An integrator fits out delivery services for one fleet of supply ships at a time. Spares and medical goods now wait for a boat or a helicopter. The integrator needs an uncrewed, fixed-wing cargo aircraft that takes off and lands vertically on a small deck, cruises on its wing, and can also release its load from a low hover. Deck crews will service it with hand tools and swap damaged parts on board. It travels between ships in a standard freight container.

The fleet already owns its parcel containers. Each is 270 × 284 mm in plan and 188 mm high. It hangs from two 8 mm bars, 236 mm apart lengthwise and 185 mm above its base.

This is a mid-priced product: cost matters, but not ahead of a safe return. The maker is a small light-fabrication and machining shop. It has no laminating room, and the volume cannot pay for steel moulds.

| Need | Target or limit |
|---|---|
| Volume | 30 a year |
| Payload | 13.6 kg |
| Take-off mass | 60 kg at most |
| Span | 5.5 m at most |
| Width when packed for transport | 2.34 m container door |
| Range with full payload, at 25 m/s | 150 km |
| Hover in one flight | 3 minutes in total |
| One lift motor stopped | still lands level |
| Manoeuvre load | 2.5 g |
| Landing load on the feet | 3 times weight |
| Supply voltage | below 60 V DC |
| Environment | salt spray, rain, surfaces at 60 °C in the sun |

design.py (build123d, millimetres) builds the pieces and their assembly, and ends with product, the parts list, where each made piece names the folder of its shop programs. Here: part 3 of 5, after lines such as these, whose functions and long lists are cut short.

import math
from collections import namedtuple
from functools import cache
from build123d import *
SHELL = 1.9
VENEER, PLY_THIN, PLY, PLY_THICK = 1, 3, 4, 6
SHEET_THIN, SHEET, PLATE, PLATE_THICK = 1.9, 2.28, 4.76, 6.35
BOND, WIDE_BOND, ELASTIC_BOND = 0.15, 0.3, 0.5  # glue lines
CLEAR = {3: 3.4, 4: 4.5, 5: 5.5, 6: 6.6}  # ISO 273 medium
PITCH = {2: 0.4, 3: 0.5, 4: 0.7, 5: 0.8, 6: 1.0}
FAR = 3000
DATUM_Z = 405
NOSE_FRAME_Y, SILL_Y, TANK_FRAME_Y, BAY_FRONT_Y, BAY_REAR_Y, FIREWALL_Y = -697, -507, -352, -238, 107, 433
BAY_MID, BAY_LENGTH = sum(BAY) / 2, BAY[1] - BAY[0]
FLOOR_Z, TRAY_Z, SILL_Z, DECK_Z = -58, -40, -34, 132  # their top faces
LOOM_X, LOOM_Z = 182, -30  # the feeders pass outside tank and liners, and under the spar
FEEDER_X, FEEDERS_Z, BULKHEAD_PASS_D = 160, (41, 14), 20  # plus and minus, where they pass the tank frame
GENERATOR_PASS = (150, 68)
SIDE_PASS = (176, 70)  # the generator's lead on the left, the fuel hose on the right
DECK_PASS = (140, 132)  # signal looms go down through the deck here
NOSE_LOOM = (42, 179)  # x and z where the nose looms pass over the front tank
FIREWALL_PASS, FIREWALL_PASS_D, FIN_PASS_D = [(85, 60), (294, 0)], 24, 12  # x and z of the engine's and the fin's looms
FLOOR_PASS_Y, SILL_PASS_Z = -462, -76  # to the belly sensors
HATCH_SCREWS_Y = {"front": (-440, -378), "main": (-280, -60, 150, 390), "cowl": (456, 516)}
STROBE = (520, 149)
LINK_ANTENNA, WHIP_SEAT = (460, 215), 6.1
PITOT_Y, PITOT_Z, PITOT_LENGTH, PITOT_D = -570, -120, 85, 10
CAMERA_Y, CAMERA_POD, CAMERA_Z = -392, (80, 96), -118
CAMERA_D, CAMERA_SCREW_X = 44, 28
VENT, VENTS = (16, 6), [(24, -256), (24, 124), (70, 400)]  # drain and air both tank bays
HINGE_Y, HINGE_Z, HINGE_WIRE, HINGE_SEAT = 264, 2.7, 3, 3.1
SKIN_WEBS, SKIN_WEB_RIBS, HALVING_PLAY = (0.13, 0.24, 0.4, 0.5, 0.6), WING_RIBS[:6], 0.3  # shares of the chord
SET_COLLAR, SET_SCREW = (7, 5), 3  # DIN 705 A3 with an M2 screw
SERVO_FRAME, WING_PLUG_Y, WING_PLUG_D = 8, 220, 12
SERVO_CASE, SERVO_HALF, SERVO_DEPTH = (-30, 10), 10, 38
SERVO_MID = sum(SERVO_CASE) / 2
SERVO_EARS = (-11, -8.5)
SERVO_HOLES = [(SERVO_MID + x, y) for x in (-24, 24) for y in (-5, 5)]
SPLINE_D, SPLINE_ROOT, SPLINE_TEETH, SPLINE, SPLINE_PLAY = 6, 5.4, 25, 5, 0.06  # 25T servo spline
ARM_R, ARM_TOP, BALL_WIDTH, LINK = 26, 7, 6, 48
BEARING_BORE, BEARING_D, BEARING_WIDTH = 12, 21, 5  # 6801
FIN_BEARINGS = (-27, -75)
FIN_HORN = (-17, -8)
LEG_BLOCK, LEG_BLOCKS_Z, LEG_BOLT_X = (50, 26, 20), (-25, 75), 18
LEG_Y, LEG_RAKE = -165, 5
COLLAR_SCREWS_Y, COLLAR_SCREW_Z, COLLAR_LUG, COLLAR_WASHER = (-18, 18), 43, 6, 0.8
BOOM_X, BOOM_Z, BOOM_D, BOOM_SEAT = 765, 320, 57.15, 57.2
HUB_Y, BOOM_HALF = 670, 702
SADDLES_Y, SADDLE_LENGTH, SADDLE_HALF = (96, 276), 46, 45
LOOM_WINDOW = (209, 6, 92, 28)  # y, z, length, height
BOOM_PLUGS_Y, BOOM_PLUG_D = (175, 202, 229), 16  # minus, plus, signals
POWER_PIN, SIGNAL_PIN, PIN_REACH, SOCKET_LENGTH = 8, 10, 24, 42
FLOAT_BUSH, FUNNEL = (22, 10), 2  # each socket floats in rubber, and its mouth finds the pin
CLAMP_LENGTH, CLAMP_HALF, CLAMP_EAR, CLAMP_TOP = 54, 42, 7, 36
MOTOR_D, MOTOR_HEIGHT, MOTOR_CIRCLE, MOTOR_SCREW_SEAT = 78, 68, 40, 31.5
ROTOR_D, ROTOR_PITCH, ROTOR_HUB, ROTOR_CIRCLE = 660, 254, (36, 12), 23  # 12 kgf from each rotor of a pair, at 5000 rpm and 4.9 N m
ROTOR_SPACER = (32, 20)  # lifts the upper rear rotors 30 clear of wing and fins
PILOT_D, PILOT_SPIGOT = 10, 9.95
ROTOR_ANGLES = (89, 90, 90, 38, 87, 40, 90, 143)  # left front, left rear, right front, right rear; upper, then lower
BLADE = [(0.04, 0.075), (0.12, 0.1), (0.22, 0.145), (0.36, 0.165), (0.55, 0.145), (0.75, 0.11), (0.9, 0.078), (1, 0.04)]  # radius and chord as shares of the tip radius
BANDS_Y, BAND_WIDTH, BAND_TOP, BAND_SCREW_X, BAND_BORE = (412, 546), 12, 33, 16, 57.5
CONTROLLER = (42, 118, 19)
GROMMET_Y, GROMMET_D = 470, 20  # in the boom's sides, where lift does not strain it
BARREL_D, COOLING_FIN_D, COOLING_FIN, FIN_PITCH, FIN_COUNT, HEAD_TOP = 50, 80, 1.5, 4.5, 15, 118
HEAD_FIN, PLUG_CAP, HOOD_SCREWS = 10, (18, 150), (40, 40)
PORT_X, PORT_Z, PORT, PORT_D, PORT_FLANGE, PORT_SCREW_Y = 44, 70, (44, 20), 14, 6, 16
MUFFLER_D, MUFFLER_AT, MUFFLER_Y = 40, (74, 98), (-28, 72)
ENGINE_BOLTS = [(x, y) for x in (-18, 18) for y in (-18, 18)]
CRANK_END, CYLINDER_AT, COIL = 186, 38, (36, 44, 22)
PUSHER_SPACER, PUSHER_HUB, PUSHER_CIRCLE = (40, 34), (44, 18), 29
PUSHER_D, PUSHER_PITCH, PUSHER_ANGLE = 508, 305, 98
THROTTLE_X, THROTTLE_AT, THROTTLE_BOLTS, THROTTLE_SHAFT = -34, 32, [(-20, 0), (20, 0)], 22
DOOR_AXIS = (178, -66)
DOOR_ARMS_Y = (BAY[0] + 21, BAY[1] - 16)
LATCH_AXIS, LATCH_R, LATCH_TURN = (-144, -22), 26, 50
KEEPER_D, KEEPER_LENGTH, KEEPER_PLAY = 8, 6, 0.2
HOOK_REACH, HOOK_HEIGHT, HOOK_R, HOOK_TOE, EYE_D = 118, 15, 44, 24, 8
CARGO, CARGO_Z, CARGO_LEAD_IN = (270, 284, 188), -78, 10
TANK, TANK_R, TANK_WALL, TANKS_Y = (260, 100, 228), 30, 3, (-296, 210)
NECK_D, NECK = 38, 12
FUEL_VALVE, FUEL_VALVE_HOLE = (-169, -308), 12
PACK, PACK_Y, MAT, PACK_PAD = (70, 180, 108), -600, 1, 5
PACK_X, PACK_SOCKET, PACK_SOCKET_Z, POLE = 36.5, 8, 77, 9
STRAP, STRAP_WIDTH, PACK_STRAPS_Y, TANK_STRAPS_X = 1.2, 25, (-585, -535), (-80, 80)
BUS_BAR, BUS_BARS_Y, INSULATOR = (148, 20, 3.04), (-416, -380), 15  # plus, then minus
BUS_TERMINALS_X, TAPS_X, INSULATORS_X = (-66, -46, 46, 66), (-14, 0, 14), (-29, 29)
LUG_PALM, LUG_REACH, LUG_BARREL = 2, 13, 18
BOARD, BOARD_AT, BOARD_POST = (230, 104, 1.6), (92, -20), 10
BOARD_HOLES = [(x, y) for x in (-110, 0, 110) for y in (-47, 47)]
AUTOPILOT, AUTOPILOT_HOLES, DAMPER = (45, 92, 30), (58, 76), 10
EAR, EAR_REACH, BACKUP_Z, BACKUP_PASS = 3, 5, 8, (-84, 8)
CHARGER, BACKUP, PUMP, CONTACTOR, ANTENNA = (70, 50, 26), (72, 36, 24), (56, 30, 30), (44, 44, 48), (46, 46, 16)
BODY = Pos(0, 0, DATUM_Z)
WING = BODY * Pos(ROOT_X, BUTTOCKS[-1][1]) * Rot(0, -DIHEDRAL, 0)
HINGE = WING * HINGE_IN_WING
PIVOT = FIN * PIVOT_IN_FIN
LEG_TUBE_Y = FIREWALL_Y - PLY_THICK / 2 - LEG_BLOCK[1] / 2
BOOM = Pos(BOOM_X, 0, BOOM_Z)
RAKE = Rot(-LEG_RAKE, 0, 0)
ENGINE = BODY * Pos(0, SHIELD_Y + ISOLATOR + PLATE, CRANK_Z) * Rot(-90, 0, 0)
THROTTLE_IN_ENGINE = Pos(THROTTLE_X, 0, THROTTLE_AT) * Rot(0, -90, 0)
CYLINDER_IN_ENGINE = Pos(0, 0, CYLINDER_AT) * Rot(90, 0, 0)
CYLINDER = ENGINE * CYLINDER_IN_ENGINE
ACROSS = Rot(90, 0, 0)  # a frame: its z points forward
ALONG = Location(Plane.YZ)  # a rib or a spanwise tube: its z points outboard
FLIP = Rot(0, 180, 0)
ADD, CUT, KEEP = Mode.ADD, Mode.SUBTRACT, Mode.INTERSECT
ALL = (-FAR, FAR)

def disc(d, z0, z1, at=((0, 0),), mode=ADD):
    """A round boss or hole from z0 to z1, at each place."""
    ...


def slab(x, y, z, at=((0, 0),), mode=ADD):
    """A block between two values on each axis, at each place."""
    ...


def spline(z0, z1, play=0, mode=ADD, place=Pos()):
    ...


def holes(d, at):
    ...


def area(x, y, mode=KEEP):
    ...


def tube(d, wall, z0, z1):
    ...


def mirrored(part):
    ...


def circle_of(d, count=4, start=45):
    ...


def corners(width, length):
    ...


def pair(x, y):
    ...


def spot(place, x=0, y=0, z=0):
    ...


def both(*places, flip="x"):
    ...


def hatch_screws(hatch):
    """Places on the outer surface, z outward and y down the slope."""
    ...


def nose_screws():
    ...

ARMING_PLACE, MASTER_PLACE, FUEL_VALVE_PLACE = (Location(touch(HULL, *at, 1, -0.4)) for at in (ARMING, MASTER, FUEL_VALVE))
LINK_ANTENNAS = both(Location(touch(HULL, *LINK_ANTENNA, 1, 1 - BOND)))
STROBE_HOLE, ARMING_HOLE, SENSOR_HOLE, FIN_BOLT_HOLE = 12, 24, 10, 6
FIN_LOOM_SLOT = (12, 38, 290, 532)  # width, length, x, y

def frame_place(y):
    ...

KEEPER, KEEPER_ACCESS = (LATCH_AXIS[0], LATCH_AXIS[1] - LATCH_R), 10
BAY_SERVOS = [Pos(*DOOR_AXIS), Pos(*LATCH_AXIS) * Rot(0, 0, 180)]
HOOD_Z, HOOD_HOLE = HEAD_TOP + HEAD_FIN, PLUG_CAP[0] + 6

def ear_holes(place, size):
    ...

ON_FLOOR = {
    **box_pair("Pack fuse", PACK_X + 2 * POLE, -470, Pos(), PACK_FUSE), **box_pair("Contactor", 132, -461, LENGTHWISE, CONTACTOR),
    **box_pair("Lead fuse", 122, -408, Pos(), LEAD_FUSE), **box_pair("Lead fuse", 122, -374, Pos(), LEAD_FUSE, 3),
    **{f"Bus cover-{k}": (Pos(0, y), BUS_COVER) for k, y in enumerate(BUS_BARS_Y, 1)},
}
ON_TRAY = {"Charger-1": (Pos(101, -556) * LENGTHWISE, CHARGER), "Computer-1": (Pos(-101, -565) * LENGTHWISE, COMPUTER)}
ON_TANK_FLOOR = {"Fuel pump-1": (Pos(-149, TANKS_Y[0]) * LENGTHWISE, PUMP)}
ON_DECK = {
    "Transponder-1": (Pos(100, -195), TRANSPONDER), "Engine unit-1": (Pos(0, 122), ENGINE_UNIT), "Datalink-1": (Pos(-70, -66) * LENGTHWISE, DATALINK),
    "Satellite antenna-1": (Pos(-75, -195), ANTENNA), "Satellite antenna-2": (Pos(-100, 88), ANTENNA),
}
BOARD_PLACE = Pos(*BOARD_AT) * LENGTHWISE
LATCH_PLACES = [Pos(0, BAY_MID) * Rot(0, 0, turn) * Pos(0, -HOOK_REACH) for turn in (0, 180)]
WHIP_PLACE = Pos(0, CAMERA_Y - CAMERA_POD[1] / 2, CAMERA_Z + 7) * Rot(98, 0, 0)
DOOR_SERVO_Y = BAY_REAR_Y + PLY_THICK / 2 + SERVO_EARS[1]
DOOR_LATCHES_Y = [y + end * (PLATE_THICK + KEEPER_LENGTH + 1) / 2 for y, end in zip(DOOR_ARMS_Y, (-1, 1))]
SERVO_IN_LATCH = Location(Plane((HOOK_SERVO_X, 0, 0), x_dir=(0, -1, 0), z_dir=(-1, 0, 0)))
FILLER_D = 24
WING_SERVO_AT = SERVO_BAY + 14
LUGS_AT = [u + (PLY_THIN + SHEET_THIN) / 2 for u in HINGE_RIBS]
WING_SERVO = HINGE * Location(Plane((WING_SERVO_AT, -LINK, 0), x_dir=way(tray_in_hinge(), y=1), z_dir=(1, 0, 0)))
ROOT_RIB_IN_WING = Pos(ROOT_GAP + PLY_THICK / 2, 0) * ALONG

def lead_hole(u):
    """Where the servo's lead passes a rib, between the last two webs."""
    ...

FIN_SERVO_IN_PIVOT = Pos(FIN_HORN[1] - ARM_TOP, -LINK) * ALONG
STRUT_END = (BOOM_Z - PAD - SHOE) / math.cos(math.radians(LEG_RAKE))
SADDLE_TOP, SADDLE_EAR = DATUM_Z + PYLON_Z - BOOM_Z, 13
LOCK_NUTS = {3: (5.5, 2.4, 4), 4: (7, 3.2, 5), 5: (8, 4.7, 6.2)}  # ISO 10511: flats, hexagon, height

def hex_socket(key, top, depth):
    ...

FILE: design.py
def make_lock_nut(d):
    flats, hexagon, high = LOCK_NUTS[d]
    with BuildPart() as nut:
        with BuildSketch():
            RegularPolygon(flats / 2, 6, major_radius=False)
        extrude(amount=hexagon)
        disc(0.88 * flats, hexagon, high)
        disc(d, 0, high, mode=CUT)
    return nut.part


def make_anchor_nut():
    with BuildPart() as nut:
        disc(12, 0, 0.5)
        disc(5.5, 0, 3)
        disc(3, 0, 3, mode=CUT)
    return nut.part


def make_pin(d, length):
    with BuildPart() as pin:
        disc(d, 0, length)
        chamfer(pin.edges().filter_by(GeomType.CIRCLE), d / 12)
    return pin.part


def make_insert(d, length):
    return tube(d + 1, 0.5, -length, 0)


def make_washer():
    return tube(9, 2.35, 0, COLLAR_WASHER)  # ISO 7089 M4


SCREW_IN_COLLAR = Rot(0, 0, -110) * ALONG  # its key comes up through the hinge gap


def make_set_collar():
    d, width = SET_COLLAR
    with BuildPart() as collar:
        add(tube(d, (d - HINGE_WIRE) / 2, -width / 2, width / 2))
        disc(2, 0, d, [SCREW_IN_COLLAR], CUT)
    return collar.part


def make_set_screw():
    with BuildPart() as screw:
        disc(2, -SET_SCREW, 0)
        chamfer(screw.edges().group_by(Axis.Z)[0], 0.4)
        hex_socket(0.9, 0, 1.2)
    return screw.part


def make_cable_lug(palm, barrel):
    with BuildPart() as lug:
        with BuildSketch():
            SlotCenterPoint((0, -LUG_REACH / 2), (0, 0), palm)
            Circle(CLEAR[5] / 2, mode=CUT)
        extrude(amount=LUG_PALM)
        disc(barrel, LUG_PALM, LUG_BARREL, [(0, -LUG_REACH)])
    return lug.part


def make_keeper():
    return tube(KEEPER_D, 1.9, 0, KEEPER_LENGTH)


def make_bearing_inner():
    return tube(BEARING_BORE + 2.9, 1.45, 0, BEARING_WIDTH)


def make_bearing_outer():
    return tube(BEARING_D, 2.8, 0, BEARING_WIDTH)


def make_post(d, height, thread):
    """A spacer, insulator or rubber mount, tapped at both ends."""
    with BuildPart() as post:
        disc(d, 0, height)
        disc(thread, 0, 0.47 * height, mode=CUT)
        disc(thread, 0.53 * height, height, mode=CUT)
    return post.part


def make_grommet():
    with BuildPart() as grommet:
        for d, inner, outer in ((GROMMET_D + 4, BOOM_D, BOOM_D + 2), (GROMMET_D, BOOM_D - 5, BOOM_D + 2)):
            with BuildPart():
                add(tube(outer, (outer - inner) / 2, -d, d).moved(ACROSS))
                disc(d, 0, BOOM_D, mode=KEEP)
        disc(GROMMET_D - 2, 0, BOOM_D, mode=CUT)
    return grommet.part


def make_flanged_grommet(d, wall):
    with BuildPart() as grommet:
        disc(d, 0, wall)
        disc(d + 5, -2, 0)
        disc(d - 6, -2, wall, mode=CUT)
    return grommet.part


def make_strap(width, bottom, top, radius):
    """A webbing loop round a load and its floor, threaded and tacked to the floor on the bench."""
    with BuildPart() as strap:
        with BuildSketch(Plane.XZ) as loop:
            area((-width / 2 - STRAP, width / 2 + STRAP), (bottom - STRAP, top + STRAP), ADD)
            fillet(loop.vertices().group_by(Axis.Y)[-1], radius + STRAP)
            offset(amount=-STRAP, mode=CUT)
        extrude(amount=STRAP_WIDTH / 2, both=True)
    return strap.part


# ================================================================ bought units
def make_motor_stator():
    with BuildPart() as stator:
        disc(MOTOR_D - 11, 14, 42)
        slab((22, 40), (-1, 1), (14, 42), [Rot(0, 0, 20 * k) for k in range(18)], CUT)
        disc(MOTOR_D, 0, 5)
        disc(MOTOR_CIRCLE + 10, 5, 10)
        disc(28, 10, 46)  # the tube of its two sealed bearings
        disc(12.05, 3, 46, mode=CUT)
        disc(9, 0, 5, circle_of(63, 8, 22.5), CUT)
        disc(4, 0, 9, circle_of(MOTOR_CIRCLE), CUT)
    return stator.part


def make_motor_bell():
    with BuildPart() as bell:
        disc(MOTOR_D, 7, 54)
        chamfer(bell.edges().group_by(Axis.Z)[-1], 5)
        disc(MOTOR_D - 10, 7, 49, mode=CUT)
        disc(13, 49, 54, circle_of(52, 6), CUT)
        disc(ROTOR_HUB[0], 54, MOTOR_HEIGHT)
        disc(12, 4, 49)
        disc(16, 46.1, 49)
        disc(PILOT_SPIGOT, MOTOR_HEIGHT, MOTOR_HEIGHT + 6)
        disc(4, MOTOR_HEIGHT - 9, MOTOR_HEIGHT, circle_of(ROTOR_CIRCLE), CUT)
    return bell.part


def propeller(d, pitch, hub, circle, screw):
    """Two blades along x; it pushes toward +z when it turns anticlockwise about z."""
    foil = [(-0.6, 0.008), (-0.25, 0.05), (0.1, 0.07), (0.33, 0.045), (0.4, 0), (0.33, -0.03), (0.1, -0.035), (-0.25, -0.02), (-0.6, -0.008)]
    with BuildPart() as blade:
        for share, width in BLADE:
            r, chord = share * d / 2, width * d / 2
            twist = math.degrees(math.atan(pitch / (2 * math.pi * r))) * min(share / 0.24, 1) ** 1.6
            stout = 1 + 2.6 * max(1 - share / 0.3, 0)
            with BuildSketch(Plane.YZ.offset(r).rotated((twist, 0, 0))):
                with BuildLine():
                    curve = Spline([(y * chord, z * chord * stout) for y, z in foil])
                    Line(curve @ 1, curve @ 0)
                make_face()
        loft()
    with BuildPart() as rotor:
        disc(hub[0], -hub[1] / 2, hub[1] / 2)
        with PolarLocations(0, 2):
            add(blade.part)
        disc(PILOT_D, -hub[1], hub[1], mode=CUT)
        disc(screw + 0.2, -hub[1], hub[1], circle_of(circle), CUT)
    return rotor.part


@cache
def make_anticlockwise_rotor():
    return propeller(ROTOR_D, ROTOR_PITCH, ROTOR_HUB, ROTOR_CIRCLE, 4)


def make_clockwise_rotor():
    return mirrored(make_anticlockwise_rotor())


def make_pusher():
    return propeller(PUSHER_D, PUSHER_PITCH, PUSHER_HUB, PUSHER_CIRCLE, 5)


CONTROLLER_HOLES = corners(2 * BAND_SCREW_X, BANDS_Y[1] - BANDS_Y[0])


def make_motor_controller():
    width, length, height = CONTROLLER
    with BuildPart() as controller:
        with BuildSketch():
            RectangleRounded(width, BANDS_Y[1] - BANDS_Y[0] + BAND_WIDTH, 3)
            holes(CLEAR[3], CONTROLLER_HOLES)
        extrude(amount=2)
        with BuildSketch():
            RectangleRounded(width, length, 4)
        extrude(amount=height)
        slab((-1.5, 1.5), ALL, (height - 5, height), [(x, 0) for x in range(-15, 16, 5)], CUT)
    return controller.part


def make_boom_socket(pin):
    with BuildPart() as socket:
        disc(BOOM_PLUG_D, 0, SOCKET_LENGTH)
        disc(pin + 0.1, 0, PIN_REACH + 2, mode=CUT)
        chamfer(socket.edges().group_by(Axis.Z)[0].sort_by(SortBy.RADIUS)[0], FUNNEL)
    return socket.part


def make_float_bush():
    d, length = FLOAT_BUSH
    return tube(d - 0.1, (d - BOOM_PLUG_D) / 2 - 0.1, 0, length)


PLUG_FOOT = 14


def make_boom_plug(pin):
    """Its shoulder stands on the boom."""
    with BuildPart() as plug:
        disc(BOOM_PLUG_D - 0.1, PLUG_FOOT, BOOM_D / 2)
        disc(BOOM_PLUG_D + 4, BOOM_D / 2, SADDLE_TOP - 1)
        disc(pin, SADDLE_TOP - 1, SADDLE_TOP + PIN_REACH)
        fillet(plug.edges().group_by(Axis.Z)[-1], FUNNEL)
    return plug.part


def make_wing_plug():
    with BuildPart() as plug:
        disc(WING_PLUG_D, -14, 10)
        disc(WING_PLUG_D + 4, PLY_THICK / 2, PLY_THICK / 2 + 2)
    return plug.part

def make_servo_case():
    with BuildPart() as case:
        with BuildSketch(Pos(SERVO_MID, 0)):
            RectangleRounded(SERVO_CASE[1] - SERVO_CASE[0], 2 * SERVO_HALF, 2)
        extrude(amount=-SERVO_DEPTH)
        slab((SERVO_MID - 27, SERVO_MID + 27), (-9, 9), SERVO_EARS)
        disc(CLEAR[3], *SERVO_EARS, SERVO_HOLES, CUT)
        disc(SPLINE_D + 2.05, -10, 0, mode=CUT)
    return case.part


def make_servo_output():
    with BuildPart() as output:
        disc(SPLINE_D + 2, -9.95, 0.5)
        spline(0.5, SPLINE, SPLINE_PLAY)
        disc(3, -1, SPLINE, mode=CUT)
    return output.part


def make_servo_arm():
    with BuildPart() as arm:
        with BuildSketch(Plane.XY.offset(ARM_TOP)):
            SlotCenterPoint((0, ARM_R / 2), (0, ARM_R), 7)
        extrude(amount=-4)
        disc(12, 1, ARM_TOP)
        spline(1, SPLINE, SPLINE_PLAY, CUT)
        disc(CLEAR[3], 1, ARM_TOP, mode=CUT)
        disc(3, 1, ARM_TOP, [(0, ARM_R)], CUT)
    return arm.part


def make_pushrod():
    ends = pair(LINK / 2, 0)
    with BuildPart() as rod:
        disc(3, -LINK / 2, LINK / 2, [ALONG])
        disc(9.5, -2.2, 2.2, ends)
        for s in (1, -1):
            disc(4.2, s * 8, s * LINK / 2, [ALONG])
        with Locations(*ends):
            Sphere(3.75, mode=CUT)
    return rod.part


def make_link_ball():
    with BuildPart() as ball:
        Sphere(3.7)
        slab((-5, 5), (-5, 5), (-BALL_WIDTH / 2, BALL_WIDTH / 2), mode=KEEP)
        disc(3.05, -5, 5, mode=CUT)
    return ball.part


PORT_IN_ENGINE = CYLINDER_IN_ENGINE * Pos(PORT_X, 0, PORT_Z) * ALONG
COIL_IN_ENGINE = CYLINDER_IN_ENGINE * Pos(0, -4, -29) * FLIP


def make_engine():
    posts = [CYLINDER_IN_ENGINE * Pos(*p) for p in corners(*HOOD_SCREWS)]
    with BuildPart() as engine:
        with BuildSketch(Plane.XZ):
            Polygon((0, 0), (31, 0), (31, 58), (20, 70), (18, 135), (14, 135), (14, 160), (0, 160), align=None)
        revolve(axis=Axis.Z)
        disc(BARREL_D, 0, HEAD_TOP, [CYLINDER_IN_ENGINE])
        disc(COOLING_FIN_D, -COOLING_FIN, 0, [CYLINDER_IN_ENGINE * Pos(0, 0, HEAD_TOP - k * FIN_PITCH) for k in range(FIN_COUNT)])
        slab((-COOLING_FIN / 2, COOLING_FIN / 2), (-22, 22), (HEAD_TOP, HOOD_Z - 1), [CYLINDER_IN_ENGINE * Pos(*p) for x in (14, 20, 26, 32) for p in pair(x, 0)])
        disc(9, HEAD_TOP, HOOD_Z, posts)
        disc(4, HEAD_TOP, HOOD_Z, posts, CUT)
        disc(PLUG_CAP[0], HEAD_TOP, PLUG_CAP[1], [CYLINDER_IN_ENGINE])
        slab((-COIL[0] / 2, COIL[0] / 2), (-COIL[1] / 2, COIL[1] / 2), (0, COIL[2]), [COIL_IN_ENGINE])  # ignition coil, with the sensors' socket
        slab((-PORT[0] / 2, PORT[0] / 2), (-PORT[1] / 2, PORT[1] / 2), (-24, 0), [PORT_IN_ENGINE])
        disc(5, -13, 0, [PORT_IN_ENGINE * Pos(*p) for p in pair(PORT_SCREW_Y, 0)], CUT)
        disc(PORT_D, -PORT_X, 0, [PORT_IN_ENGINE], CUT)
        slab((-26, 26), (-14, 14), (-14, 0), [THROTTLE_IN_ENGINE])
        disc(4, -9, 0, [THROTTLE_IN_ENGINE * Pos(x, y) for x, y in THROTTLE_BOLTS], CUT)
        disc(44, 15, 54, mode=CUT)
        disc(42, 0, 108, [CYLINDER_IN_ENGINE], CUT)
        disc(18, -20, 0, [THROTTLE_IN_ENGINE], CUT)
        disc(20.05, 54, 160, mode=CUT)
        disc(5, 0, 13, ENGINE_BOLTS, CUT)
    return engine.part


def make_muffler():
    """Outside the cowl; its tail pipe blows outboard and upward, clear of the skins."""
    can = CYLINDER_IN_ENGINE * Pos(MUFFLER_AT[0], 0, MUFFLER_AT[1])
    lengthwise, tail = can * Rot(-90, 0, 0), can * Pos(0, MUFFLER_Y[1] - 18) * Rot(0, 60, 0)
    reach, rise = MUFFLER_AT[0] - PORT_X, MUFFLER_AT[1] - PORT_Z
    with BuildPart() as muffler:
        disc(MUFFLER_D, *MUFFLER_Y, [lengthwise])
        fillet(muffler.edges().filter_by(GeomType.CIRCLE), 6)
        slab((-PORT[0] / 2, PORT[0] / 2), (-PORT[1] / 2, PORT[1] / 2), (0, PORT_FLANGE), [PORT_IN_ENGINE])
        slab((-9, 9), (-9, rise), (0, reach + 9), [PORT_IN_ENGINE])
        disc(PORT_D + 2, 0, 50, [tail])
        disc(MUFFLER_D - 3, MUFFLER_Y[0] + 4, MUFFLER_Y[1] - 4, [lengthwise], CUT)
        disc(PORT_D, 0, reach, [PORT_IN_ENGINE], CUT)
        disc(PORT_D + 1, -rise - PORT_D / 2 - 0.5, 0, [can], CUT)
        disc(PORT_D, 0, 50, [tail], CUT)
        disc(CLEAR[5], 0, PORT_FLANGE, [PORT_IN_ENGINE * Pos(*p) for p in pair(PORT_SCREW_Y, 0)], CUT)
    return muffler.part


def make_crankshaft():
    with BuildPart() as crank:
        disc(42, 44, 53.9)
        disc(20, 53.9, CRANK_END)
        disc(PUSHER_HUB[0], 168, CRANK_END)
        disc(PILOT_SPIGOT, CRANK_END, CRANK_END + 6)
        disc(5, CRANK_END - 14, CRANK_END, circle_of(PUSHER_CIRCLE), CUT)
    return crank.part


def make_generator_stator():
    with BuildPart() as stator:
        add(tube(59, 15.5, 135, 159))
        slab((19, 40), (-1.2, 1.2), (135, 159), [Rot(0, 0, 30 * k) for k in range(12)], CUT)
    return stator.part


def make_generator_rotor():
    with BuildPart() as rotor:
        add(tube(68, 24, 138, 168))
        disc(60, 138, 163, mode=CUT)
    return rotor.part


BUTTERFLY = Pos(0, 0, THROTTLE_SHAFT) * Rot(-90, 0, 0)


def make_throttle_body():
    with BuildPart() as throttle:
        with BuildSketch():
            SlotOverall(52, 26)
            holes(CLEAR[4], THROTTLE_BOLTS)
        extrude(amount=5)
        disc(26, 5, 38)
        slab((-11, 11), (11, 38), (THROTTLE_SHAFT - 8, THROTTLE_SHAFT + 8))  # its servo
        disc(8, 0, 22, [Pos(0, 0, 10) * ACROSS])  # injector
        disc(18, 0, 38, mode=CUT)
        disc(4.05, -11, 20, [BUTTERFLY], CUT)
    return throttle.part


def make_throttle_valve():
    with BuildPart() as valve:
        disc(4, -10.95, 19.95, [BUTTERFLY])
        disc(17.6, THROTTLE_SHAFT - 0.4, THROTTLE_SHAFT + 0.4)
    return valve.part


SOCKET = 4  # the keyed socket on top of each box


def make_box(size, radius=3):
    length, width, height = size
    with BuildPart() as box:
        with BuildSketch():
            SlotOverall(length + 4 * EAR_REACH, 12)
            holes(CLEAR[3], pair(length / 2 + EAR_REACH, 0))
        extrude(amount=EAR)
        with BuildSketch():
            RectangleRounded(length, width, radius)
        extrude(amount=height)
        chamfer(box.edges().group_by(Axis.Z)[-1], 1.5)
        slab((-14, 14), (-5, 5), (height, height + SOCKET))
    return box.part


def make_autopilot():
    with BuildPart() as pilot:
        with BuildSketch():
            RectangleRounded(AUTOPILOT_HOLES[0] + 10, AUTOPILOT[1], 4)
            holes(CLEAR[3], corners(*AUTOPILOT_HOLES))
        extrude(amount=2)
        with BuildSketch():
            RectangleRounded(*AUTOPILOT[:2], 4)
        extrude(amount=AUTOPILOT[2] / 2)
        slab((-19, 19), (-19, 19), (0, AUTOPILOT[2]))  # inertial unit
        slab((-16, 16), (-5, 5), (0, AUTOPILOT[2] / 2 + SOCKET), [(0, -33), (0, 33)])
    return pilot.part


def make_lift_pack():
    with BuildPart() as pack:
        slab((-PACK[0] / 2, PACK[0] / 2), (-PACK[1] / 2, PACK[1] / 2), (0, PACK[2]))
        fillet(pack.edges().filter_by(Axis.Y), 4)
        chamfer(pack.faces().filter_by(Axis.Y).edges(), 1.5)
        slab((-2 * POLE, 2 * POLE), (PACK[1] / 2 - PACK_SOCKET, FAR), (PACK_SOCKET_Z - POLE, PACK_SOCKET_Z + POLE), mode=CUT)  # sunk socket for two 8 mm pins
    return pack.part


def make_tank_cap():
    with BuildPart() as cap:
        disc(NECK_D, 0, 14)
        chamfer(cap.edges().group_by(Axis.Z)[-1], 2)
        disc(FILLER_D, -8, 0)  # expanding stopper
        disc(6, 8 - TANK[2] - NECK, 0)  # pick-up tube
    return cap.part


def make_fuel_valve():
    with BuildPart() as valve:
        disc(FUEL_VALVE_HOLE - 0.1, -14, 0)
        disc(FUEL_VALVE_HOLE + 6, 0, 3)
        disc(6, -9, 3, mode=CUT)
    return valve.part


def make_arming_socket():
    with BuildPart() as socket:
        disc(ARMING_HOLE - 0.2, -24, 0)
        disc(ARMING_HOLE + 6, 0, 2)
        disc(16, -12, 2, mode=CUT)
    return socket.part


def make_arming_plug():
    with BuildPart() as plug:
        disc(16, -11, 2)
        disc(22, 2, 8)
        slab((-2, 2), (-10, 10), (8, 20))
    return plug.part


def make_strobe():
    with BuildPart() as strobe:
        with BuildSketch():
            SlotOverall(34, 20, rotation=90)
        extrude(amount=11)
        fillet(strobe.edges().group_by(Axis.Z)[-1], 8)
        disc(STROBE_HOLE - 0.2, -6, 0)
    return strobe.part


def make_pitot_probe():
    with BuildPart() as probe:
        disc(PITOT_D, -6, PITOT_LENGTH)
        fillet(probe.edges().group_by(Axis.Z)[-1], 3.5)
        disc(2, PITOT_LENGTH - 20, PITOT_LENGTH, mode=CUT)
    return probe.part


def make_landing_camera():
    with BuildPart() as camera:
        with BuildSketch():
            SlotOverall(2 * CAMERA_SCREW_X + 12, CAMERA_D + 4)
            holes(CLEAR[3], pair(CAMERA_SCREW_X, 0))
        extrude(amount=2)
        disc(CAMERA_D, -11, 12)
        fillet(camera.edges().group_by(Axis.Z)[-1], 8)
        disc(18, 10.5, 12, mode=CUT)
    return camera.part


def make_whip_antenna():
    with BuildPart() as whip:
        disc(6, -11, 1)
        disc(9, 1, 62)
        fillet(whip.edges().group_by(Axis.Z)[-1], 3)
    return whip.part


def make_cargo_box():
    eye_z = DECK_Z + HOOK_HEIGHT - HOOK_R + EYE_D / 2 - CARGO_Z
    eyes = [Pos(0, y, eye_z) for y in (-HOOK_REACH, HOOK_REACH)]
    with BuildPart() as box:
        with BuildSketch():
            RectangleRounded(*CARGO[:2], 15)
        extrude(amount=CARGO[2])
        chamfer(box.edges().group_by(Axis.Z)[-1], CARGO_LEAD_IN)
        with BuildSketch(Plane.XY.offset(3)):
            RectangleRounded(CARGO[0] - 6, CARGO[1] - 6, 12)
        extrude(amount=eye_z - 21, mode=CUT)
        slab((-10, 10), ALL, (eye_z - 15, FAR), mode=CUT)
        disc(EYE_D, -10, 10, [eye * ALONG for eye in eyes])
    return box.part


# ================================================================ where every copy stands
def spread(places, points, z=0, turn=Pos()):
    return [place * Pos(x, y, z) * turn for place in places for x, y in points]


HATCH_SCREWS = {name: [BODY * p for p in hatch_screws(name)] for name in HATCH_SCREWS_Y} | {"nose": [BODY * p for p in nose_screws()]}
PANEL_SCREWS = [p for places in HATCH_SCREWS.values() for p in places]
TABS = [p * Pos(0, 0, -SHELL - BOND / 3) for p in PANEL_SCREWS]
TAB_KINDS = ["Front tab" if spot(p).Y < 0 else "Rear tab" for p in TABS]
FLOOR, TRAY, DECK = (BODY * Pos(0, 0, z) for z in (FLOOR_Z, TRAY_Z, DECK_Z))
BOXES = {"Backup pack-1": (BODY * frame_place(NOSE_FRAME_Y - PLY / 2) * Pos(0, BACKUP_Z), BACKUP)}
BOXES |= {name: (level * place, size) for level, boxes in ((FLOOR, ON_FLOOR), (TRAY, ON_TRAY), (FLOOR, ON_TANK_FLOOR), (DECK, ON_DECK)) for name, (place, size) in boxes.items()}
BOX_EARS = [(name, p) for name, box in BOXES.items() for p in ear_holes(*box)]
ANCHOR_NUTS = [p * Pos(0, 0, -PLY_THICK if name in ON_DECK else -PLY) * FLIP for name, p in BOX_EARS]
POWER_BOARD = DECK * BOARD_PLACE * Pos(0, 0, BOARD_POST)
BOARD_POSTS = spread([DECK * BOARD_PLACE], BOARD_HOLES)
PILOT_PLACE = DECK * Pos(0, BAY_MID, DAMPER)
DAMPERS = spread([PILOT_PLACE], corners(*AUTOPILOT_HOLES), -DAMPER)
BUS_BARS = [FLOOR * Pos(0, y, INSULATOR + BUS_BAR[2] / 2) for y in BUS_BARS_Y]
LUGS = spread(BUS_BARS, [(x, 0) for x in BUS_TERMINALS_X], BUS_BAR[2] / 2)
TAPS = spread(BUS_BARS[:1], [(x, 0) for x in TAPS_X[::2]], BUS_BAR[2] / 2) + spread(BUS_BARS[1:], [(x, 0) for x in TAPS_X], BUS_BAR[2] / 2)
INSULATORS = spread([FLOOR], [(x, y) for y in BUS_BARS_Y for x in INSULATORS_X])
TANKS = [FLOOR * Pos(0, y) for y in TANKS_Y]
PACKS = spread([TRAY], pair(PACK_X, PACK_Y), MAT)
CAMERA = BODY * Pos(0, CAMERA_Y, CAMERA_Z) * FLIP
THROTTLE = ENGINE * THROTTLE_IN_ENGINE
CRANK = ENGINE * Rot(0, 0, PUSHER_ANGLE)
PUSHER_FACE = CRANK_END + PUSHER_SPACER[1] + PUSHER_HUB[1]
DOOR = BODY * Pos(DOOR_AXIS[0], 0, DOOR_AXIS[1])
DOOR_ARMS = [DOOR * frame_place(y) for y in DOOR_ARMS_Y]
DOOR_LATCH = BODY * Pos(LATCH_AXIS[0], 0, LATCH_AXIS[1])
DOOR_LATCHES = [DOOR_LATCH * frame_place(y) for y in DOOR_LATCHES_Y]
BAY_SHAFTS = (DOOR, DOOR_LATCH)
KEEPERS = [BODY * frame_place(y) * Pos(*KEEPER) * turn * Pos(0, 0, PLATE_THICK / 2) for y, turn in zip(DOOR_ARMS_Y, (Pos(), FLIP))]
STOP_PLUGS = [BODY * ARMING_PLACE, BODY * MASTER_PLACE]
LATCHES = [DECK * Pos(0, 0, HOOK_HEIGHT) * place for place in LATCH_PLACES]
LEG_BLOCKS = [BODY * Pos(0, LEG_TUBE_Y, z) for z in LEG_BLOCKS_Z]

# Servos: left and right aileron, left and right fin, front and rear hook, door, door latch.
SERVOS = [*both(WING_SERVO, flip="y"), *both(PIVOT * FIN_SERVO_IN_PIVOT, flip="y"), *[p * SERVO_IN_LATCH for p in LATCHES],
          *[BODY * frame_place(DOOR_SERVO_Y) * p for p in BAY_SERVOS]]
ARMS = [*both(HINGE * Pos(WING_SERVO_AT, -LINK) * ALONG * Rot(0, 0, 180)), *both(PIVOT * FIN_SERVO_IN_PIVOT)]
HORNS = [*both(HINGE * Pos(WING_SERVO_AT, 0) * ALONG * Rot(0, 0, 180)), *both(PIVOT * Pos(FIN_HORN[1] - ARM_TOP, 0) * ALONG)]
ARM_BALLS, HORN_BALLS = (spread(places, [(0, ARM_R)], ARM_TOP + BALL_WIDTH / 2) for places in (ARMS, HORNS))
PUSHRODS = [Pos((spot(horn) - spot(arm)) / 2) * arm for arm, horn in zip(ARM_BALLS, HORN_BALLS)]
SET_COLLARS = both(*[HINGE * Pos(LUGS_AT[1] + s * (SHEET_THIN + SET_COLLAR[1]) / 2, 0) * ALONG for s in (1, -1)], flip="z")
SET_SCREWS = [p * SCREW_IN_COLLAR for p in SET_COLLARS]
FINS = both(PIVOT, flip="z")
FIN_HORNS = both(PIVOT * Pos(sum(FIN_HORN) / 2, 0) * ALONG)
BEARINGS = both(*[PIVOT * Pos(u, 0) * ALONG for u in FIN_BEARINGS])

BOOMS = both(BOOM)
SADDLES = spread(BOOMS, [(0, y) for y in SADDLES_Y])
HUBS = spread(BOOMS, [(0, -HUB_Y), (0, HUB_Y)])
CLAMPS = [hub * turn for hub in HUBS for turn in (Pos(), FLIP)]
BELLS = [HUBS[k // 2] * Rot(0, 0, angle) * (FLIP if k % 2 else Pos()) * Pos(0, 0, CLAMP_TOP) for k, angle in enumerate(ROTOR_ANGLES)]
RAISED, PLAIN = (2, 6), (0, 1, 3, 4, 5, 7)  # rotors with and without a spacer
ROTOR_FACES = [bell * Pos(0, 0, MOTOR_HEIGHT + ROTOR_SPACER[1] * (k in RAISED) + ROTOR_HUB[1]) for k, bell in enumerate(BELLS)]
ROTORS = [Pos(spot(face, z=-ROTOR_HUB[1] / 2)) * Rot(0, 0, angle) for face, angle in zip(ROTOR_FACES, ROTOR_ANGLES)]
SPINS = (-1, 1, 1, -1, 1, -1, -1, 1)  # seen from above, 1 is anticlockwise
CONTROLLERS = [boom * Pos(0, end * sum(BANDS_Y) / 2) * turn * Pos(0, 0, BAND_TOP) for boom in BOOMS for end in (-1, 1) for turn in (Pos(), FLIP)]
COLLARS = spread(BOOMS, [(0, LEG_Y)])
POWER_PLUGS, SIGNAL_PLUGS = (spread(BOOMS, [(0, y) for y in ys]) for ys in (BOOM_PLUGS_Y[:2], BOOM_PLUGS_Y[2:]))
COLLAR_SCREWS = spread(COLLARS, [(0, y) for y in COLLAR_SCREWS_Y], COLLAR_SCREW_Z, ALONG)
SHOES = [Pos(spot(collar * RAKE, z=-STRUT_END)) for collar in COLLARS]

# The power board's latching plugs stand round its edge; only plugs with the same pin-out have the same housing.
PLUG_ROW, PLUG_END, PLUG_PITCH, END_PITCHES, PLUG_TOP = 44, 107, 19, (17, 38), 10
INNER_PLUGS = ("transponder", "computer", "charger", "arming", "left contactor", None, "right contactor", "pitot", "datalink", "engine", "autopilot")
OUTER_PLUGS = ("front hook", "rear hook", "door", "door latch", "left aileron", None, "right aileron", "left fin", "right fin", "left boom", "right boom")
FRONT_PLUGS, REAR_PLUGS = ("strobes", "backup", "lift", "right feed", "left feed"), ("left commands", "right commands")


def in_row(names, pitch=PLUG_PITCH):
    return [(name, (k - (len(names) - 1) / 2) * pitch) for k, name in enumerate(names) if name]


BOARD_PLUGS = {name: (along, y) for row, y in ((INNER_PLUGS, PLUG_ROW), (OUTER_PLUGS, -PLUG_ROW)) for name, along in in_row(row)}
BOARD_PLUGS |= {name: (x, along) for row, x, pitch in zip((FRONT_PLUGS, REAR_PLUGS), (-PLUG_END, PLUG_END), END_PITCHES) for name, along in in_row(row, pitch)}


# ================================================================ looms and hoses
def cable(d, finish, *points):
    """A lead along straight runs, with bends of over three diameters' radius."""
    points = [p if isinstance(p, Vector) else spot(BODY, *p) for p in points]
    runs = [(b - a).normalized() for a, b in zip(points, points[1:])]
    through = [(points[0], runs[0])]
    for corner, before, after in zip(points[1:], runs, runs[1:]):
        back = max(3.3 * d * math.tan(math.radians(before.get_angle(after)) / 2), d / 2)
        through += [(corner - before * back, before), (corner + after * back, after)]
    through.append((points[-1], runs[-1]))
    return {"d": d, "finish": finish, "through": [["airframe", list(point), list(run)] for point, run in through]}


def looms():
    red, black, grey, hose = "red plastic", "black rubber", "grey plastic", "yellow plastic"
    thin, light, branch, heavy = 3, 3.6, 5.5, 10  # signal looms; silicone wire of 2.5, 6 and 25 mm2
    sleeve = 0.6  # braided polyester, 0.3 thick, on the feeders and the generator's lead: they pass the tanks
    loom_z = DECK_Z + 43

    def lifted(point):
        return [point, Vector(point.X, point.Y, DATUM_Z + loom_z)]

    def board(name):
        return lifted(spot(POWER_BOARD, *BOARD_PLUGS[name], PLUG_TOP))

    def socket(name, along=0, up=0):
        place, size = BOXES[name]
        return spot(place, along, 0, size[2] + SOCKET + up)

    def into(name, along=0, up=18):
        return [socket(name, along, up), socket(name, along)]

    def deck_box(name, along=0):
        return lifted(socket(name, along))

    def autopilot(x, end):
        return lifted(spot(PILOT_PLACE, x, 33 * end, AUTOPILOT[2] / 2 + SOCKET))

    def down(s, slot):
        x, y = circle_of(18, 9)[slot]
        return [(s * DECK_PASS[0] + x, DECK_PASS[1] + y, z) for z in (loom_z, 95)]

    def forward(s, slot):
        dx, dz = [*circle_of(8, 6), (0, 0)][slot]
        x, z = s * NOSE_LOOM[0] + dx, NOSE_LOOM[1] + dz
        return [(x, BAY_FRONT_Y + 15, z), (x, TANK_FRAME_Y - 20, z), (x + s * 65, TANK_FRAME_Y - 24 - dz, 125)]

    def over(lug, z):
        end = spot(lug, 0, -LUG_REACH, LUG_BARREL)
        return [Vector(end.X, end.Y, DATUM_Z + z), end]

    def beside(s, dz=0):
        return [(s * SIDE_PASS[0], y, SIDE_PASS[1] + dz) for y in (BAY_REAR_Y + 70, BAY_FRONT_Y - 22)]

    def under_floor(x):
        return [(x, FLOOR_PASS_Y, z) for z in (-8, SILL_PASS_Z)]

    def servo(k, back=0):
        return spot(SERVOS[k], SERVO_MID, 0, -SERVO_DEPTH - back)

    def stop(k, slot):
        return [spot(STOP_PLUGS[k], *circle_of(14, 6)[slot], z) for z in (-42, -24)]

    def firewall(dx, dz):
        return [(dx - FIREWALL_PASS[0][0], FIREWALL_Y + dy, FIREWALL_PASS[0][1] + dz) for dy in (-25, 25)]

    def coil(x, y, z=COIL[2] / 2):
        return spot(ENGINE * COIL_IN_ENGINE, x, y, z)

    nose, barb_z = (-98, -490, 90), FLOOR_Z + TANK[2] + NECK + 8
    leads = [
        # Each pack feeds the board from ahead of its own fuse; both feeds and the backup pack pass the master plug.
        cable(light, red, *into("Pack fuse-1", -3, 14)[::-1], *into("Lead fuse-1", -8, 16)),
        cable(light, red, *into("Pack fuse-2", 3, 14)[::-1], *into("Lead fuse-2", 8, 16)),
        cable(light, red, *into("Lead fuse-1", 8, 22)[::-1], (100, -362, -5), (-100, -362, -5), (-105, -372, 80), nose, *stop(1, 0)),
        cable(light, red, *into("Lead fuse-2", -8, 28)[::-1], (-160, -440, 20), (-120, -510, 45), *stop(1, 1)),
        cable(light, red, *into("Backup pack-1")[::-1], (-46, -745, BACKUP_Z), *[(BACKUP_PASS[0], y, BACKUP_PASS[1]) for y in (-708, -590)], *stop(1, 2)),
        *[cable(light, red, *board(name), *forward(-1, k), nose, *stop(1, 3 + k)) for k, name in enumerate(("left feed", "right feed", "backup"))],
        *[cable(light, black, *board(name), *forward(1, k), (40, -365, 70), *over(TAPS[3 + k], 20)) for k, name in enumerate(("left feed", "right feed"))],
        cable(thin, grey, *board("arming"), *forward(-1, 3), nose, (-86, -560, 76), *stop(0, 0)),
        cable(light, red, *over(TAPS[0], -8)[::-1], (-30, -411, -8), (-85, -411, -8), *into("Lead fuse-4", 8, 26)),
        cable(thin, red, *board("lift"), *forward(-1, 4), *into("Lead fuse-4", -8)),
        cable(light, red, *over(TAPS[1], -8)[::-1], (30, -411, -8), (85, -411, -8), *into("Lead fuse-3", -8, 26)),
        cable(light, red, *into("Lead fuse-3", 8, 26)[::-1], (162, -430, 0), (150, -495, 15), *into("Charger-1", 5, 25)),
        cable(light, black, *over(TAPS[2], 8)[::-1], (20, -496, 8), (90, -498, 8), *into("Charger-1", 11, 18)),
        cable(thin, grey, *board("charger"), *forward(1, 2), (110, -500, 75), *into("Charger-1", 0, 50)),
        cable(8 + sleeve, black, (0, 596, 126), (0, 560, 118), (85, 500, 60), (85, 400, 60), (176, 330, 70), *beside(1),
              *[(GENERATOR_PASS[0], y, GENERATOR_PASS[1]) for y in (-330, -380)], (146, -490, 72), *into("Charger-1", -9, 70)),
        cable(thin, grey, *board("door"), *down(1, 6), (165, 128, 60), (165, 170, 40), (165, 170, -66), servo(6)),
        cable(thin, grey, *board("door latch"), *down(-1, 7), (-140, 165, 40), servo(7, 22), servo(7)),
        cable(thin, grey, *board("front hook"), (100, -160, 165), servo(4, 20), servo(4)),
        cable(thin, grey, *board("rear hook"), (-50, -10, loom_z), (-82, 20, 160), servo(5, 24), servo(5)),
        cable(thin, grey, *board("transponder"), *deck_box("Transponder-1")[::-1]),
        cable(thin, grey, *board("engine"), *deck_box("Engine unit-1")[::-1]),
        cable(thin, grey, *board("datalink"), *deck_box("Datalink-1")[::-1]),
        cable(thin, grey, *board("computer"), (40, -130, loom_z), *forward(-1, 5), (-112, -490, 70), *into("Computer-1", 8)),
        *[cable(d, grey, *board(name), *autopilot(x, 1)[::-1]) for d, name, x in ((thin, "autopilot", 12), (4, "left commands", 5), (4, "right commands", -3))],
        cable(thin, black, *deck_box("Satellite antenna-1"), *autopilot(-11, -1)[::-1]),
        cable(thin, black, *deck_box("Satellite antenna-2"), *autopilot(-11, 1)[::-1]),
        cable(thin, grey, *board("pitot"), *forward(1, 3), (10, -440, 70), *under_floor(0), (0, PITOT_Y, SILL_PASS_Z), (0, PITOT_Y, PITOT_Z + PITOT_D / 2)),
        cable(thin, black, *into("Computer-1", -8, 14)[::-1], (-84, -497, 6), (-20, -497, 6), *under_floor(-5), (0, CAMERA_Y + 2, SILL_PASS_Z), spot(CAMERA, 0, 2, -11)),
        cable(1.5, black, *deck_box("Transponder-1", -8), *forward(1, 4), (14, -440, 70), *under_floor(5),
              *[(0, CAMERA_Y - 2, z) for z in (SILL_PASS_Z, -105)], (0, CAMERA_Y - 26, -105), spot(BODY * WHIP_PLACE, z=-11)),
        # The engine unit's leads: pump; throttle and injector; coil, crank sensor and head sensor. The shielded plug lead stays on the engine.
        cable(thin, grey, *deck_box("Engine unit-1", -4), *down(-1, 4), (-142, 177, 78), *beside(-1, 5), *into("Fuel pump-1", 0, 99)),
        cable(thin, grey, *deck_box("Engine unit-1", -8), *down(-1, 5), (-170, 210, 86), (-150, 320, 70), *firewall(-5, 3), *[spot(THROTTLE, 0, y, THROTTLE_SHAFT) for y in (60, 38)]),
        cable(4, grey, *deck_box("Engine unit-1", -12), *down(-1, 6), (-170, 210, 74), (-150, 320, 52), *firewall(0, -5), coil(0, 0, COIL[2] + 30), coil(0, 0, COIL[2])),
        cable(6, black, coil(COIL[0] / 2, 14), *[spot(CYLINDER, *p) for p in ((-42, 26, -40), (-40, 42, 60), (-40, 42, 142), (-6, 7, 142))]),
        # Fuel: air enters the rear tank from under the belly; the rear tank feeds the sealed front tank, and that the pump and the injector.
        # Both are filled and emptied through the fuel valve, by way of the front tank's pick-up.
        cable(5, hose, (0, TANKS_Y[1] + NECK_D / 2, barb_z), (-VENTS[-1][0], 310, barb_z), *[(-VENTS[-1][0], VENTS[-1][1], z) for z in (-20, -78)]),
        cable(5, hose, (0, TANKS_Y[1] - NECK_D / 2, barb_z), (0, TANKS_Y[0] + NECK_D / 2, barb_z)),
        cable(5, hose, (-18, TANKS_Y[0] - 6, barb_z), (-60, TANKS_Y[0] - 12, barb_z), (-113, TANKS_Y[0] - 36, 169), (-140, TANKS_Y[0] - 36, 140), *into("Fuel pump-1", -10, 90)),
        cable(5, hose, (-18, TANKS_Y[0] + 6, barb_z), (-60, TANKS_Y[0] + 30, barb_z), (-111, TANKS_Y[0] + 30, 177), (-138, TANKS_Y[0] + 22, 148),
              *[spot(BODY * FUEL_VALVE_PLACE, z=z) for z in (-39, -14)]),
        cable(5, hose, *into("Fuel pump-1", 10, 72)[::-1], *beside(-1, -2)[::-1], (-176, 300, 68), *firewall(3, 3), (-82, 468, 168), spot(THROTTLE, -24, -18, 10), spot(THROTTLE, -4, -18, 10)),
    ]
    for k, (side, s) in enumerate((("left", 1), ("right", -1))):
        socket_x = s * (BOOM_X - BOOM_PLUG_D / 2)
        hinge, wing_plug = both(HINGE, flip="y")[k], both(WING * ROOT_RIB_IN_WING * Pos(WING_PLUG_Y, LOOM_WINDOW[1]))[k]
        fuse, contactor = one("Pack fuse", k), one("Contactor", k)
        plus, minus = (spot(PACKS[k], x, PACK[1] / 2 - PACK_SOCKET, PACK_SOCKET_Z) for x in (s * POLE, -s * POLE))
        (plus_out, plus_in), (minus_in, minus_out) = (bar[::s][2:] for bar in (LUGS[:4], LUGS[4:]))
        for colour, lug, z, y, dz in zip((red, black), (plus_out, minus_out), FEEDERS_Z, BOOM_PLUGS_Y[1::-1], (6, -6)):
            middle, turn = s * (FEEDER_X + LOOM_X) / 2, BOOM_PLUGS_Y[1] + dz
            leads.append(cable(heavy + sleeve, colour, *over(lug, z)[::-1], (s * FEEDER_X, BUS_BARS_Y[1] - LUG_REACH, z), (s * FEEDER_X, -330, z), (middle, -270, z), (middle, -200, z),
                               (s * LOOM_X, 50, LOOM_Z + dz), (s * LOOM_X, turn, LOOM_Z + dz), (s * 250, turn, -15), (s * 360, y, 2), (socket_x, y, 2)))
        leads += [
            cable(heavy, red, plus, *into(fuse, -s * POLE, plus.Z - socket(fuse).Z)),
            cable(heavy, red, *into(fuse, s * POLE, 60)[::-1], *into(contactor, -POLE, 34)),
            cable(heavy, red, *into(contactor, POLE, 34)[::-1], *over(plus_in, 28)),
            cable(heavy, black, minus, minus + Vector(0, 50), *over(minus_in, minus.Z - DATUM_Z)),
            cable(thin, grey, *board(f"{side} contactor"), *forward(s, 6), *into(contactor, 0, 60)),
            cable(4, grey, *board(f"{side} boom"), *down(s, 0), (s * 185, 195, 40), (s * 300, BOOM_PLUGS_Y[2], 2), (socket_x, BOOM_PLUGS_Y[2], 2)),
            cable(thin, grey, *board("strobes"), *down(s, 1), (s * 185, 190, 34), (s * 300, 189, 6), (s * 450, 189, 6), (s * STROBE[0], 189, -15), (s * STROBE[0], STROBE[1] + 6, -16)),
            cable(thin, black, *deck_box("Datalink-1", 8 + 3 * s), *down(s, 8), (s * 185, 200, 52), (s * 300, LINK_ANTENNA[1], 10), *[spot(BODY * LINK_ANTENNAS[k], z=z) for z in (-33, -11)]),
            cable(4, grey, *board(f"{side} aileron"), *down(s, 2), (s * 185, 205, 46), (s * 300, 240, 6), spot(wing_plug, z=-50), spot(wing_plug, z=-14)),
            cable(4, grey, spot(wing_plug, z=10), *[spot(hinge, u, s * lead_hole(u)[0], lead_hole(u)[1]) for u in SKIN_WEB_RIBS], servo(k)),
            cable(4, grey, *board(f"{side} fin"), *down(s, 3), (s * 185, 210, 58), (s * 185, 325, 40), (s * 250, 375, 15),
                  *[(s * FIREWALL_PASS[1][0], y, 0) for y in (410, 485)], (s * (FIN_LOOM_SLOT[2] - 4), 578, 20), servo(2 + k, 18), servo(2 + k)),
        ]
    for k, clamp in enumerate(CLAMPS):
        end, s = 1 if k % 4 > 1 else -1, -1 if k % 2 else 1
        boom = BOOMS[k // 4] * (FLIP if k % 2 else Pos())
        for d, colour, y, z, (dy, dz) in zip((branch, branch, thin), (black, red, grey), BOOM_PLUGS_Y, (-7, -13, -18), ((-5, 3.5), (1, -2), (5, -5.5))):
            out = end * (GROMMET_Y + dy)
            inside = [(3 * s, y + 3 * end, PLUG_FOOT), (3 * s, y + 3 * end, z), (13 * s, y + 32 * end, z), (4 * s, out - end * 90, z), (4 * s, out, dz)]
            leads.append(cable(d, colour, *[spot(BOOMS[k // 4], *p) for p in inside], *[spot(boom, x, out, z) for x, z in ((44, s * dz), (44, 40), (CONTROLLER[0] / 2, 40))]))
        for x in (-5, 0, 5):
            leads.append(cable(4.5, black, spot(boom, x, end * (sum(BANDS_Y) + CONTROLLER[1]) / 2, 42), spot(boom, x, end * 600, 38.5), spot(clamp, x, -end * MOTOR_D / 2, 38.5)))
    return leads


# ================================================================ names
def one(name, k=0):
    return f"{name}-{k + 1}"


def some(name, count, lot=0):
    """The names of the copies in one lot of count."""
    return [one(name, lot * count + k) for k in range(count)]


def lettered(name, count, k):
    return [one(f"{name} {letter}", k) for letter in "ABCDEFGH"[:count]]


def copies(part, places):
    return [place * part for place in places]


def boxes_of(kind):
    return [place for name, (place, _) in BOXES.items() if name.startswith(kind)]


def boom_connectors(half, k):
    return [*some(f"Boom {half}", 2, k), one(f"Signal {half}", k)]


SIDES = ("Left", "Right")
SURFACES = ("left aileron", "right aileron", "left fin", "right fin")
HOOKS = ("front hook", "rear hook")
LIFTS = [f"{side} {end} {level} rotor" for side in ("left", "right") for end in ("front", "rear") for level in ("upper", "lower")]
ROTOR_NAMES = [one("Anticlockwise rotor" if spin > 0 else "Clockwise rotor", SPINS[:k].count(spin)) for k, spin in enumerate(SPINS)]
TAB_NAMES = [one(kind, TAB_KINDS[:k].count(kind)) for k, kind in enumerate(TAB_KINDS)]
ROTOR_SCREWS = [some("Long rotor screw", 4, RAISED.index(k)) if k in RAISED else some("Rotor screw", 4, PLAIN.index(k)) for k in range(len(LIFTS))]
SPACERS = [[one("Rotor spacer", RAISED.index(k))] if k in RAISED else [] for k in range(len(LIFTS))]

NOSE_NUTS, FLOOR_NUTS, TRAY_NUTS, PUMP_NUTS, DECK_NUTS = (
    [one("Anchor nut", k) for k, (name, _) in enumerate(BOX_EARS) if name in boxes] for boxes in (["Backup pack-1"], ON_FLOOR, ON_TRAY, ON_TANK_FLOOR, ON_DECK))
HATCH_SEALS = ["Bulkhead seal-1", "Left hatch seal-1", "Right hatch seal-1", "Cowl seal-1"]
FRAMES = ["Nose frame-1", "Tank frame-1", "Bay front frame-1", "Bay rear frame-1", "Firewall-1"]
DARK, LIGHT, PALE = "#2c2d2f paint", "#d4d3cd paint", "#e2dcc8 paint"


def made(material, finish, *names):
    return {name: {"folder": name.lower().replace(" ", "_"), "material": material, "finish": finish} for name in names}


def handed(*names):
    return [f"{side} {name}" for name in names for side in SIDES]


def series(name, count):
    return [f"{name} {letter}" for letter in "ABCDEFGH"[:count]]


def bought(what, grams, finish="black plastic", material="ABS", **more):
    return {"bought": what, "grams": grams, "finish": finish, "material": material, **more}


def tapped(d, z0, z1, points=((0, 0),), place=Pos()):
    return [{"male": False, "d": d, "pitch": PITCH[d], "from": list(spot(place, x, y, z0)), "to": list(spot(place, x, y, z1))} for x, y in points]


def post_threads(d, height):
    return tapped(d, 0, 0.47 * height) + tapped(d, height, 0.53 * height)
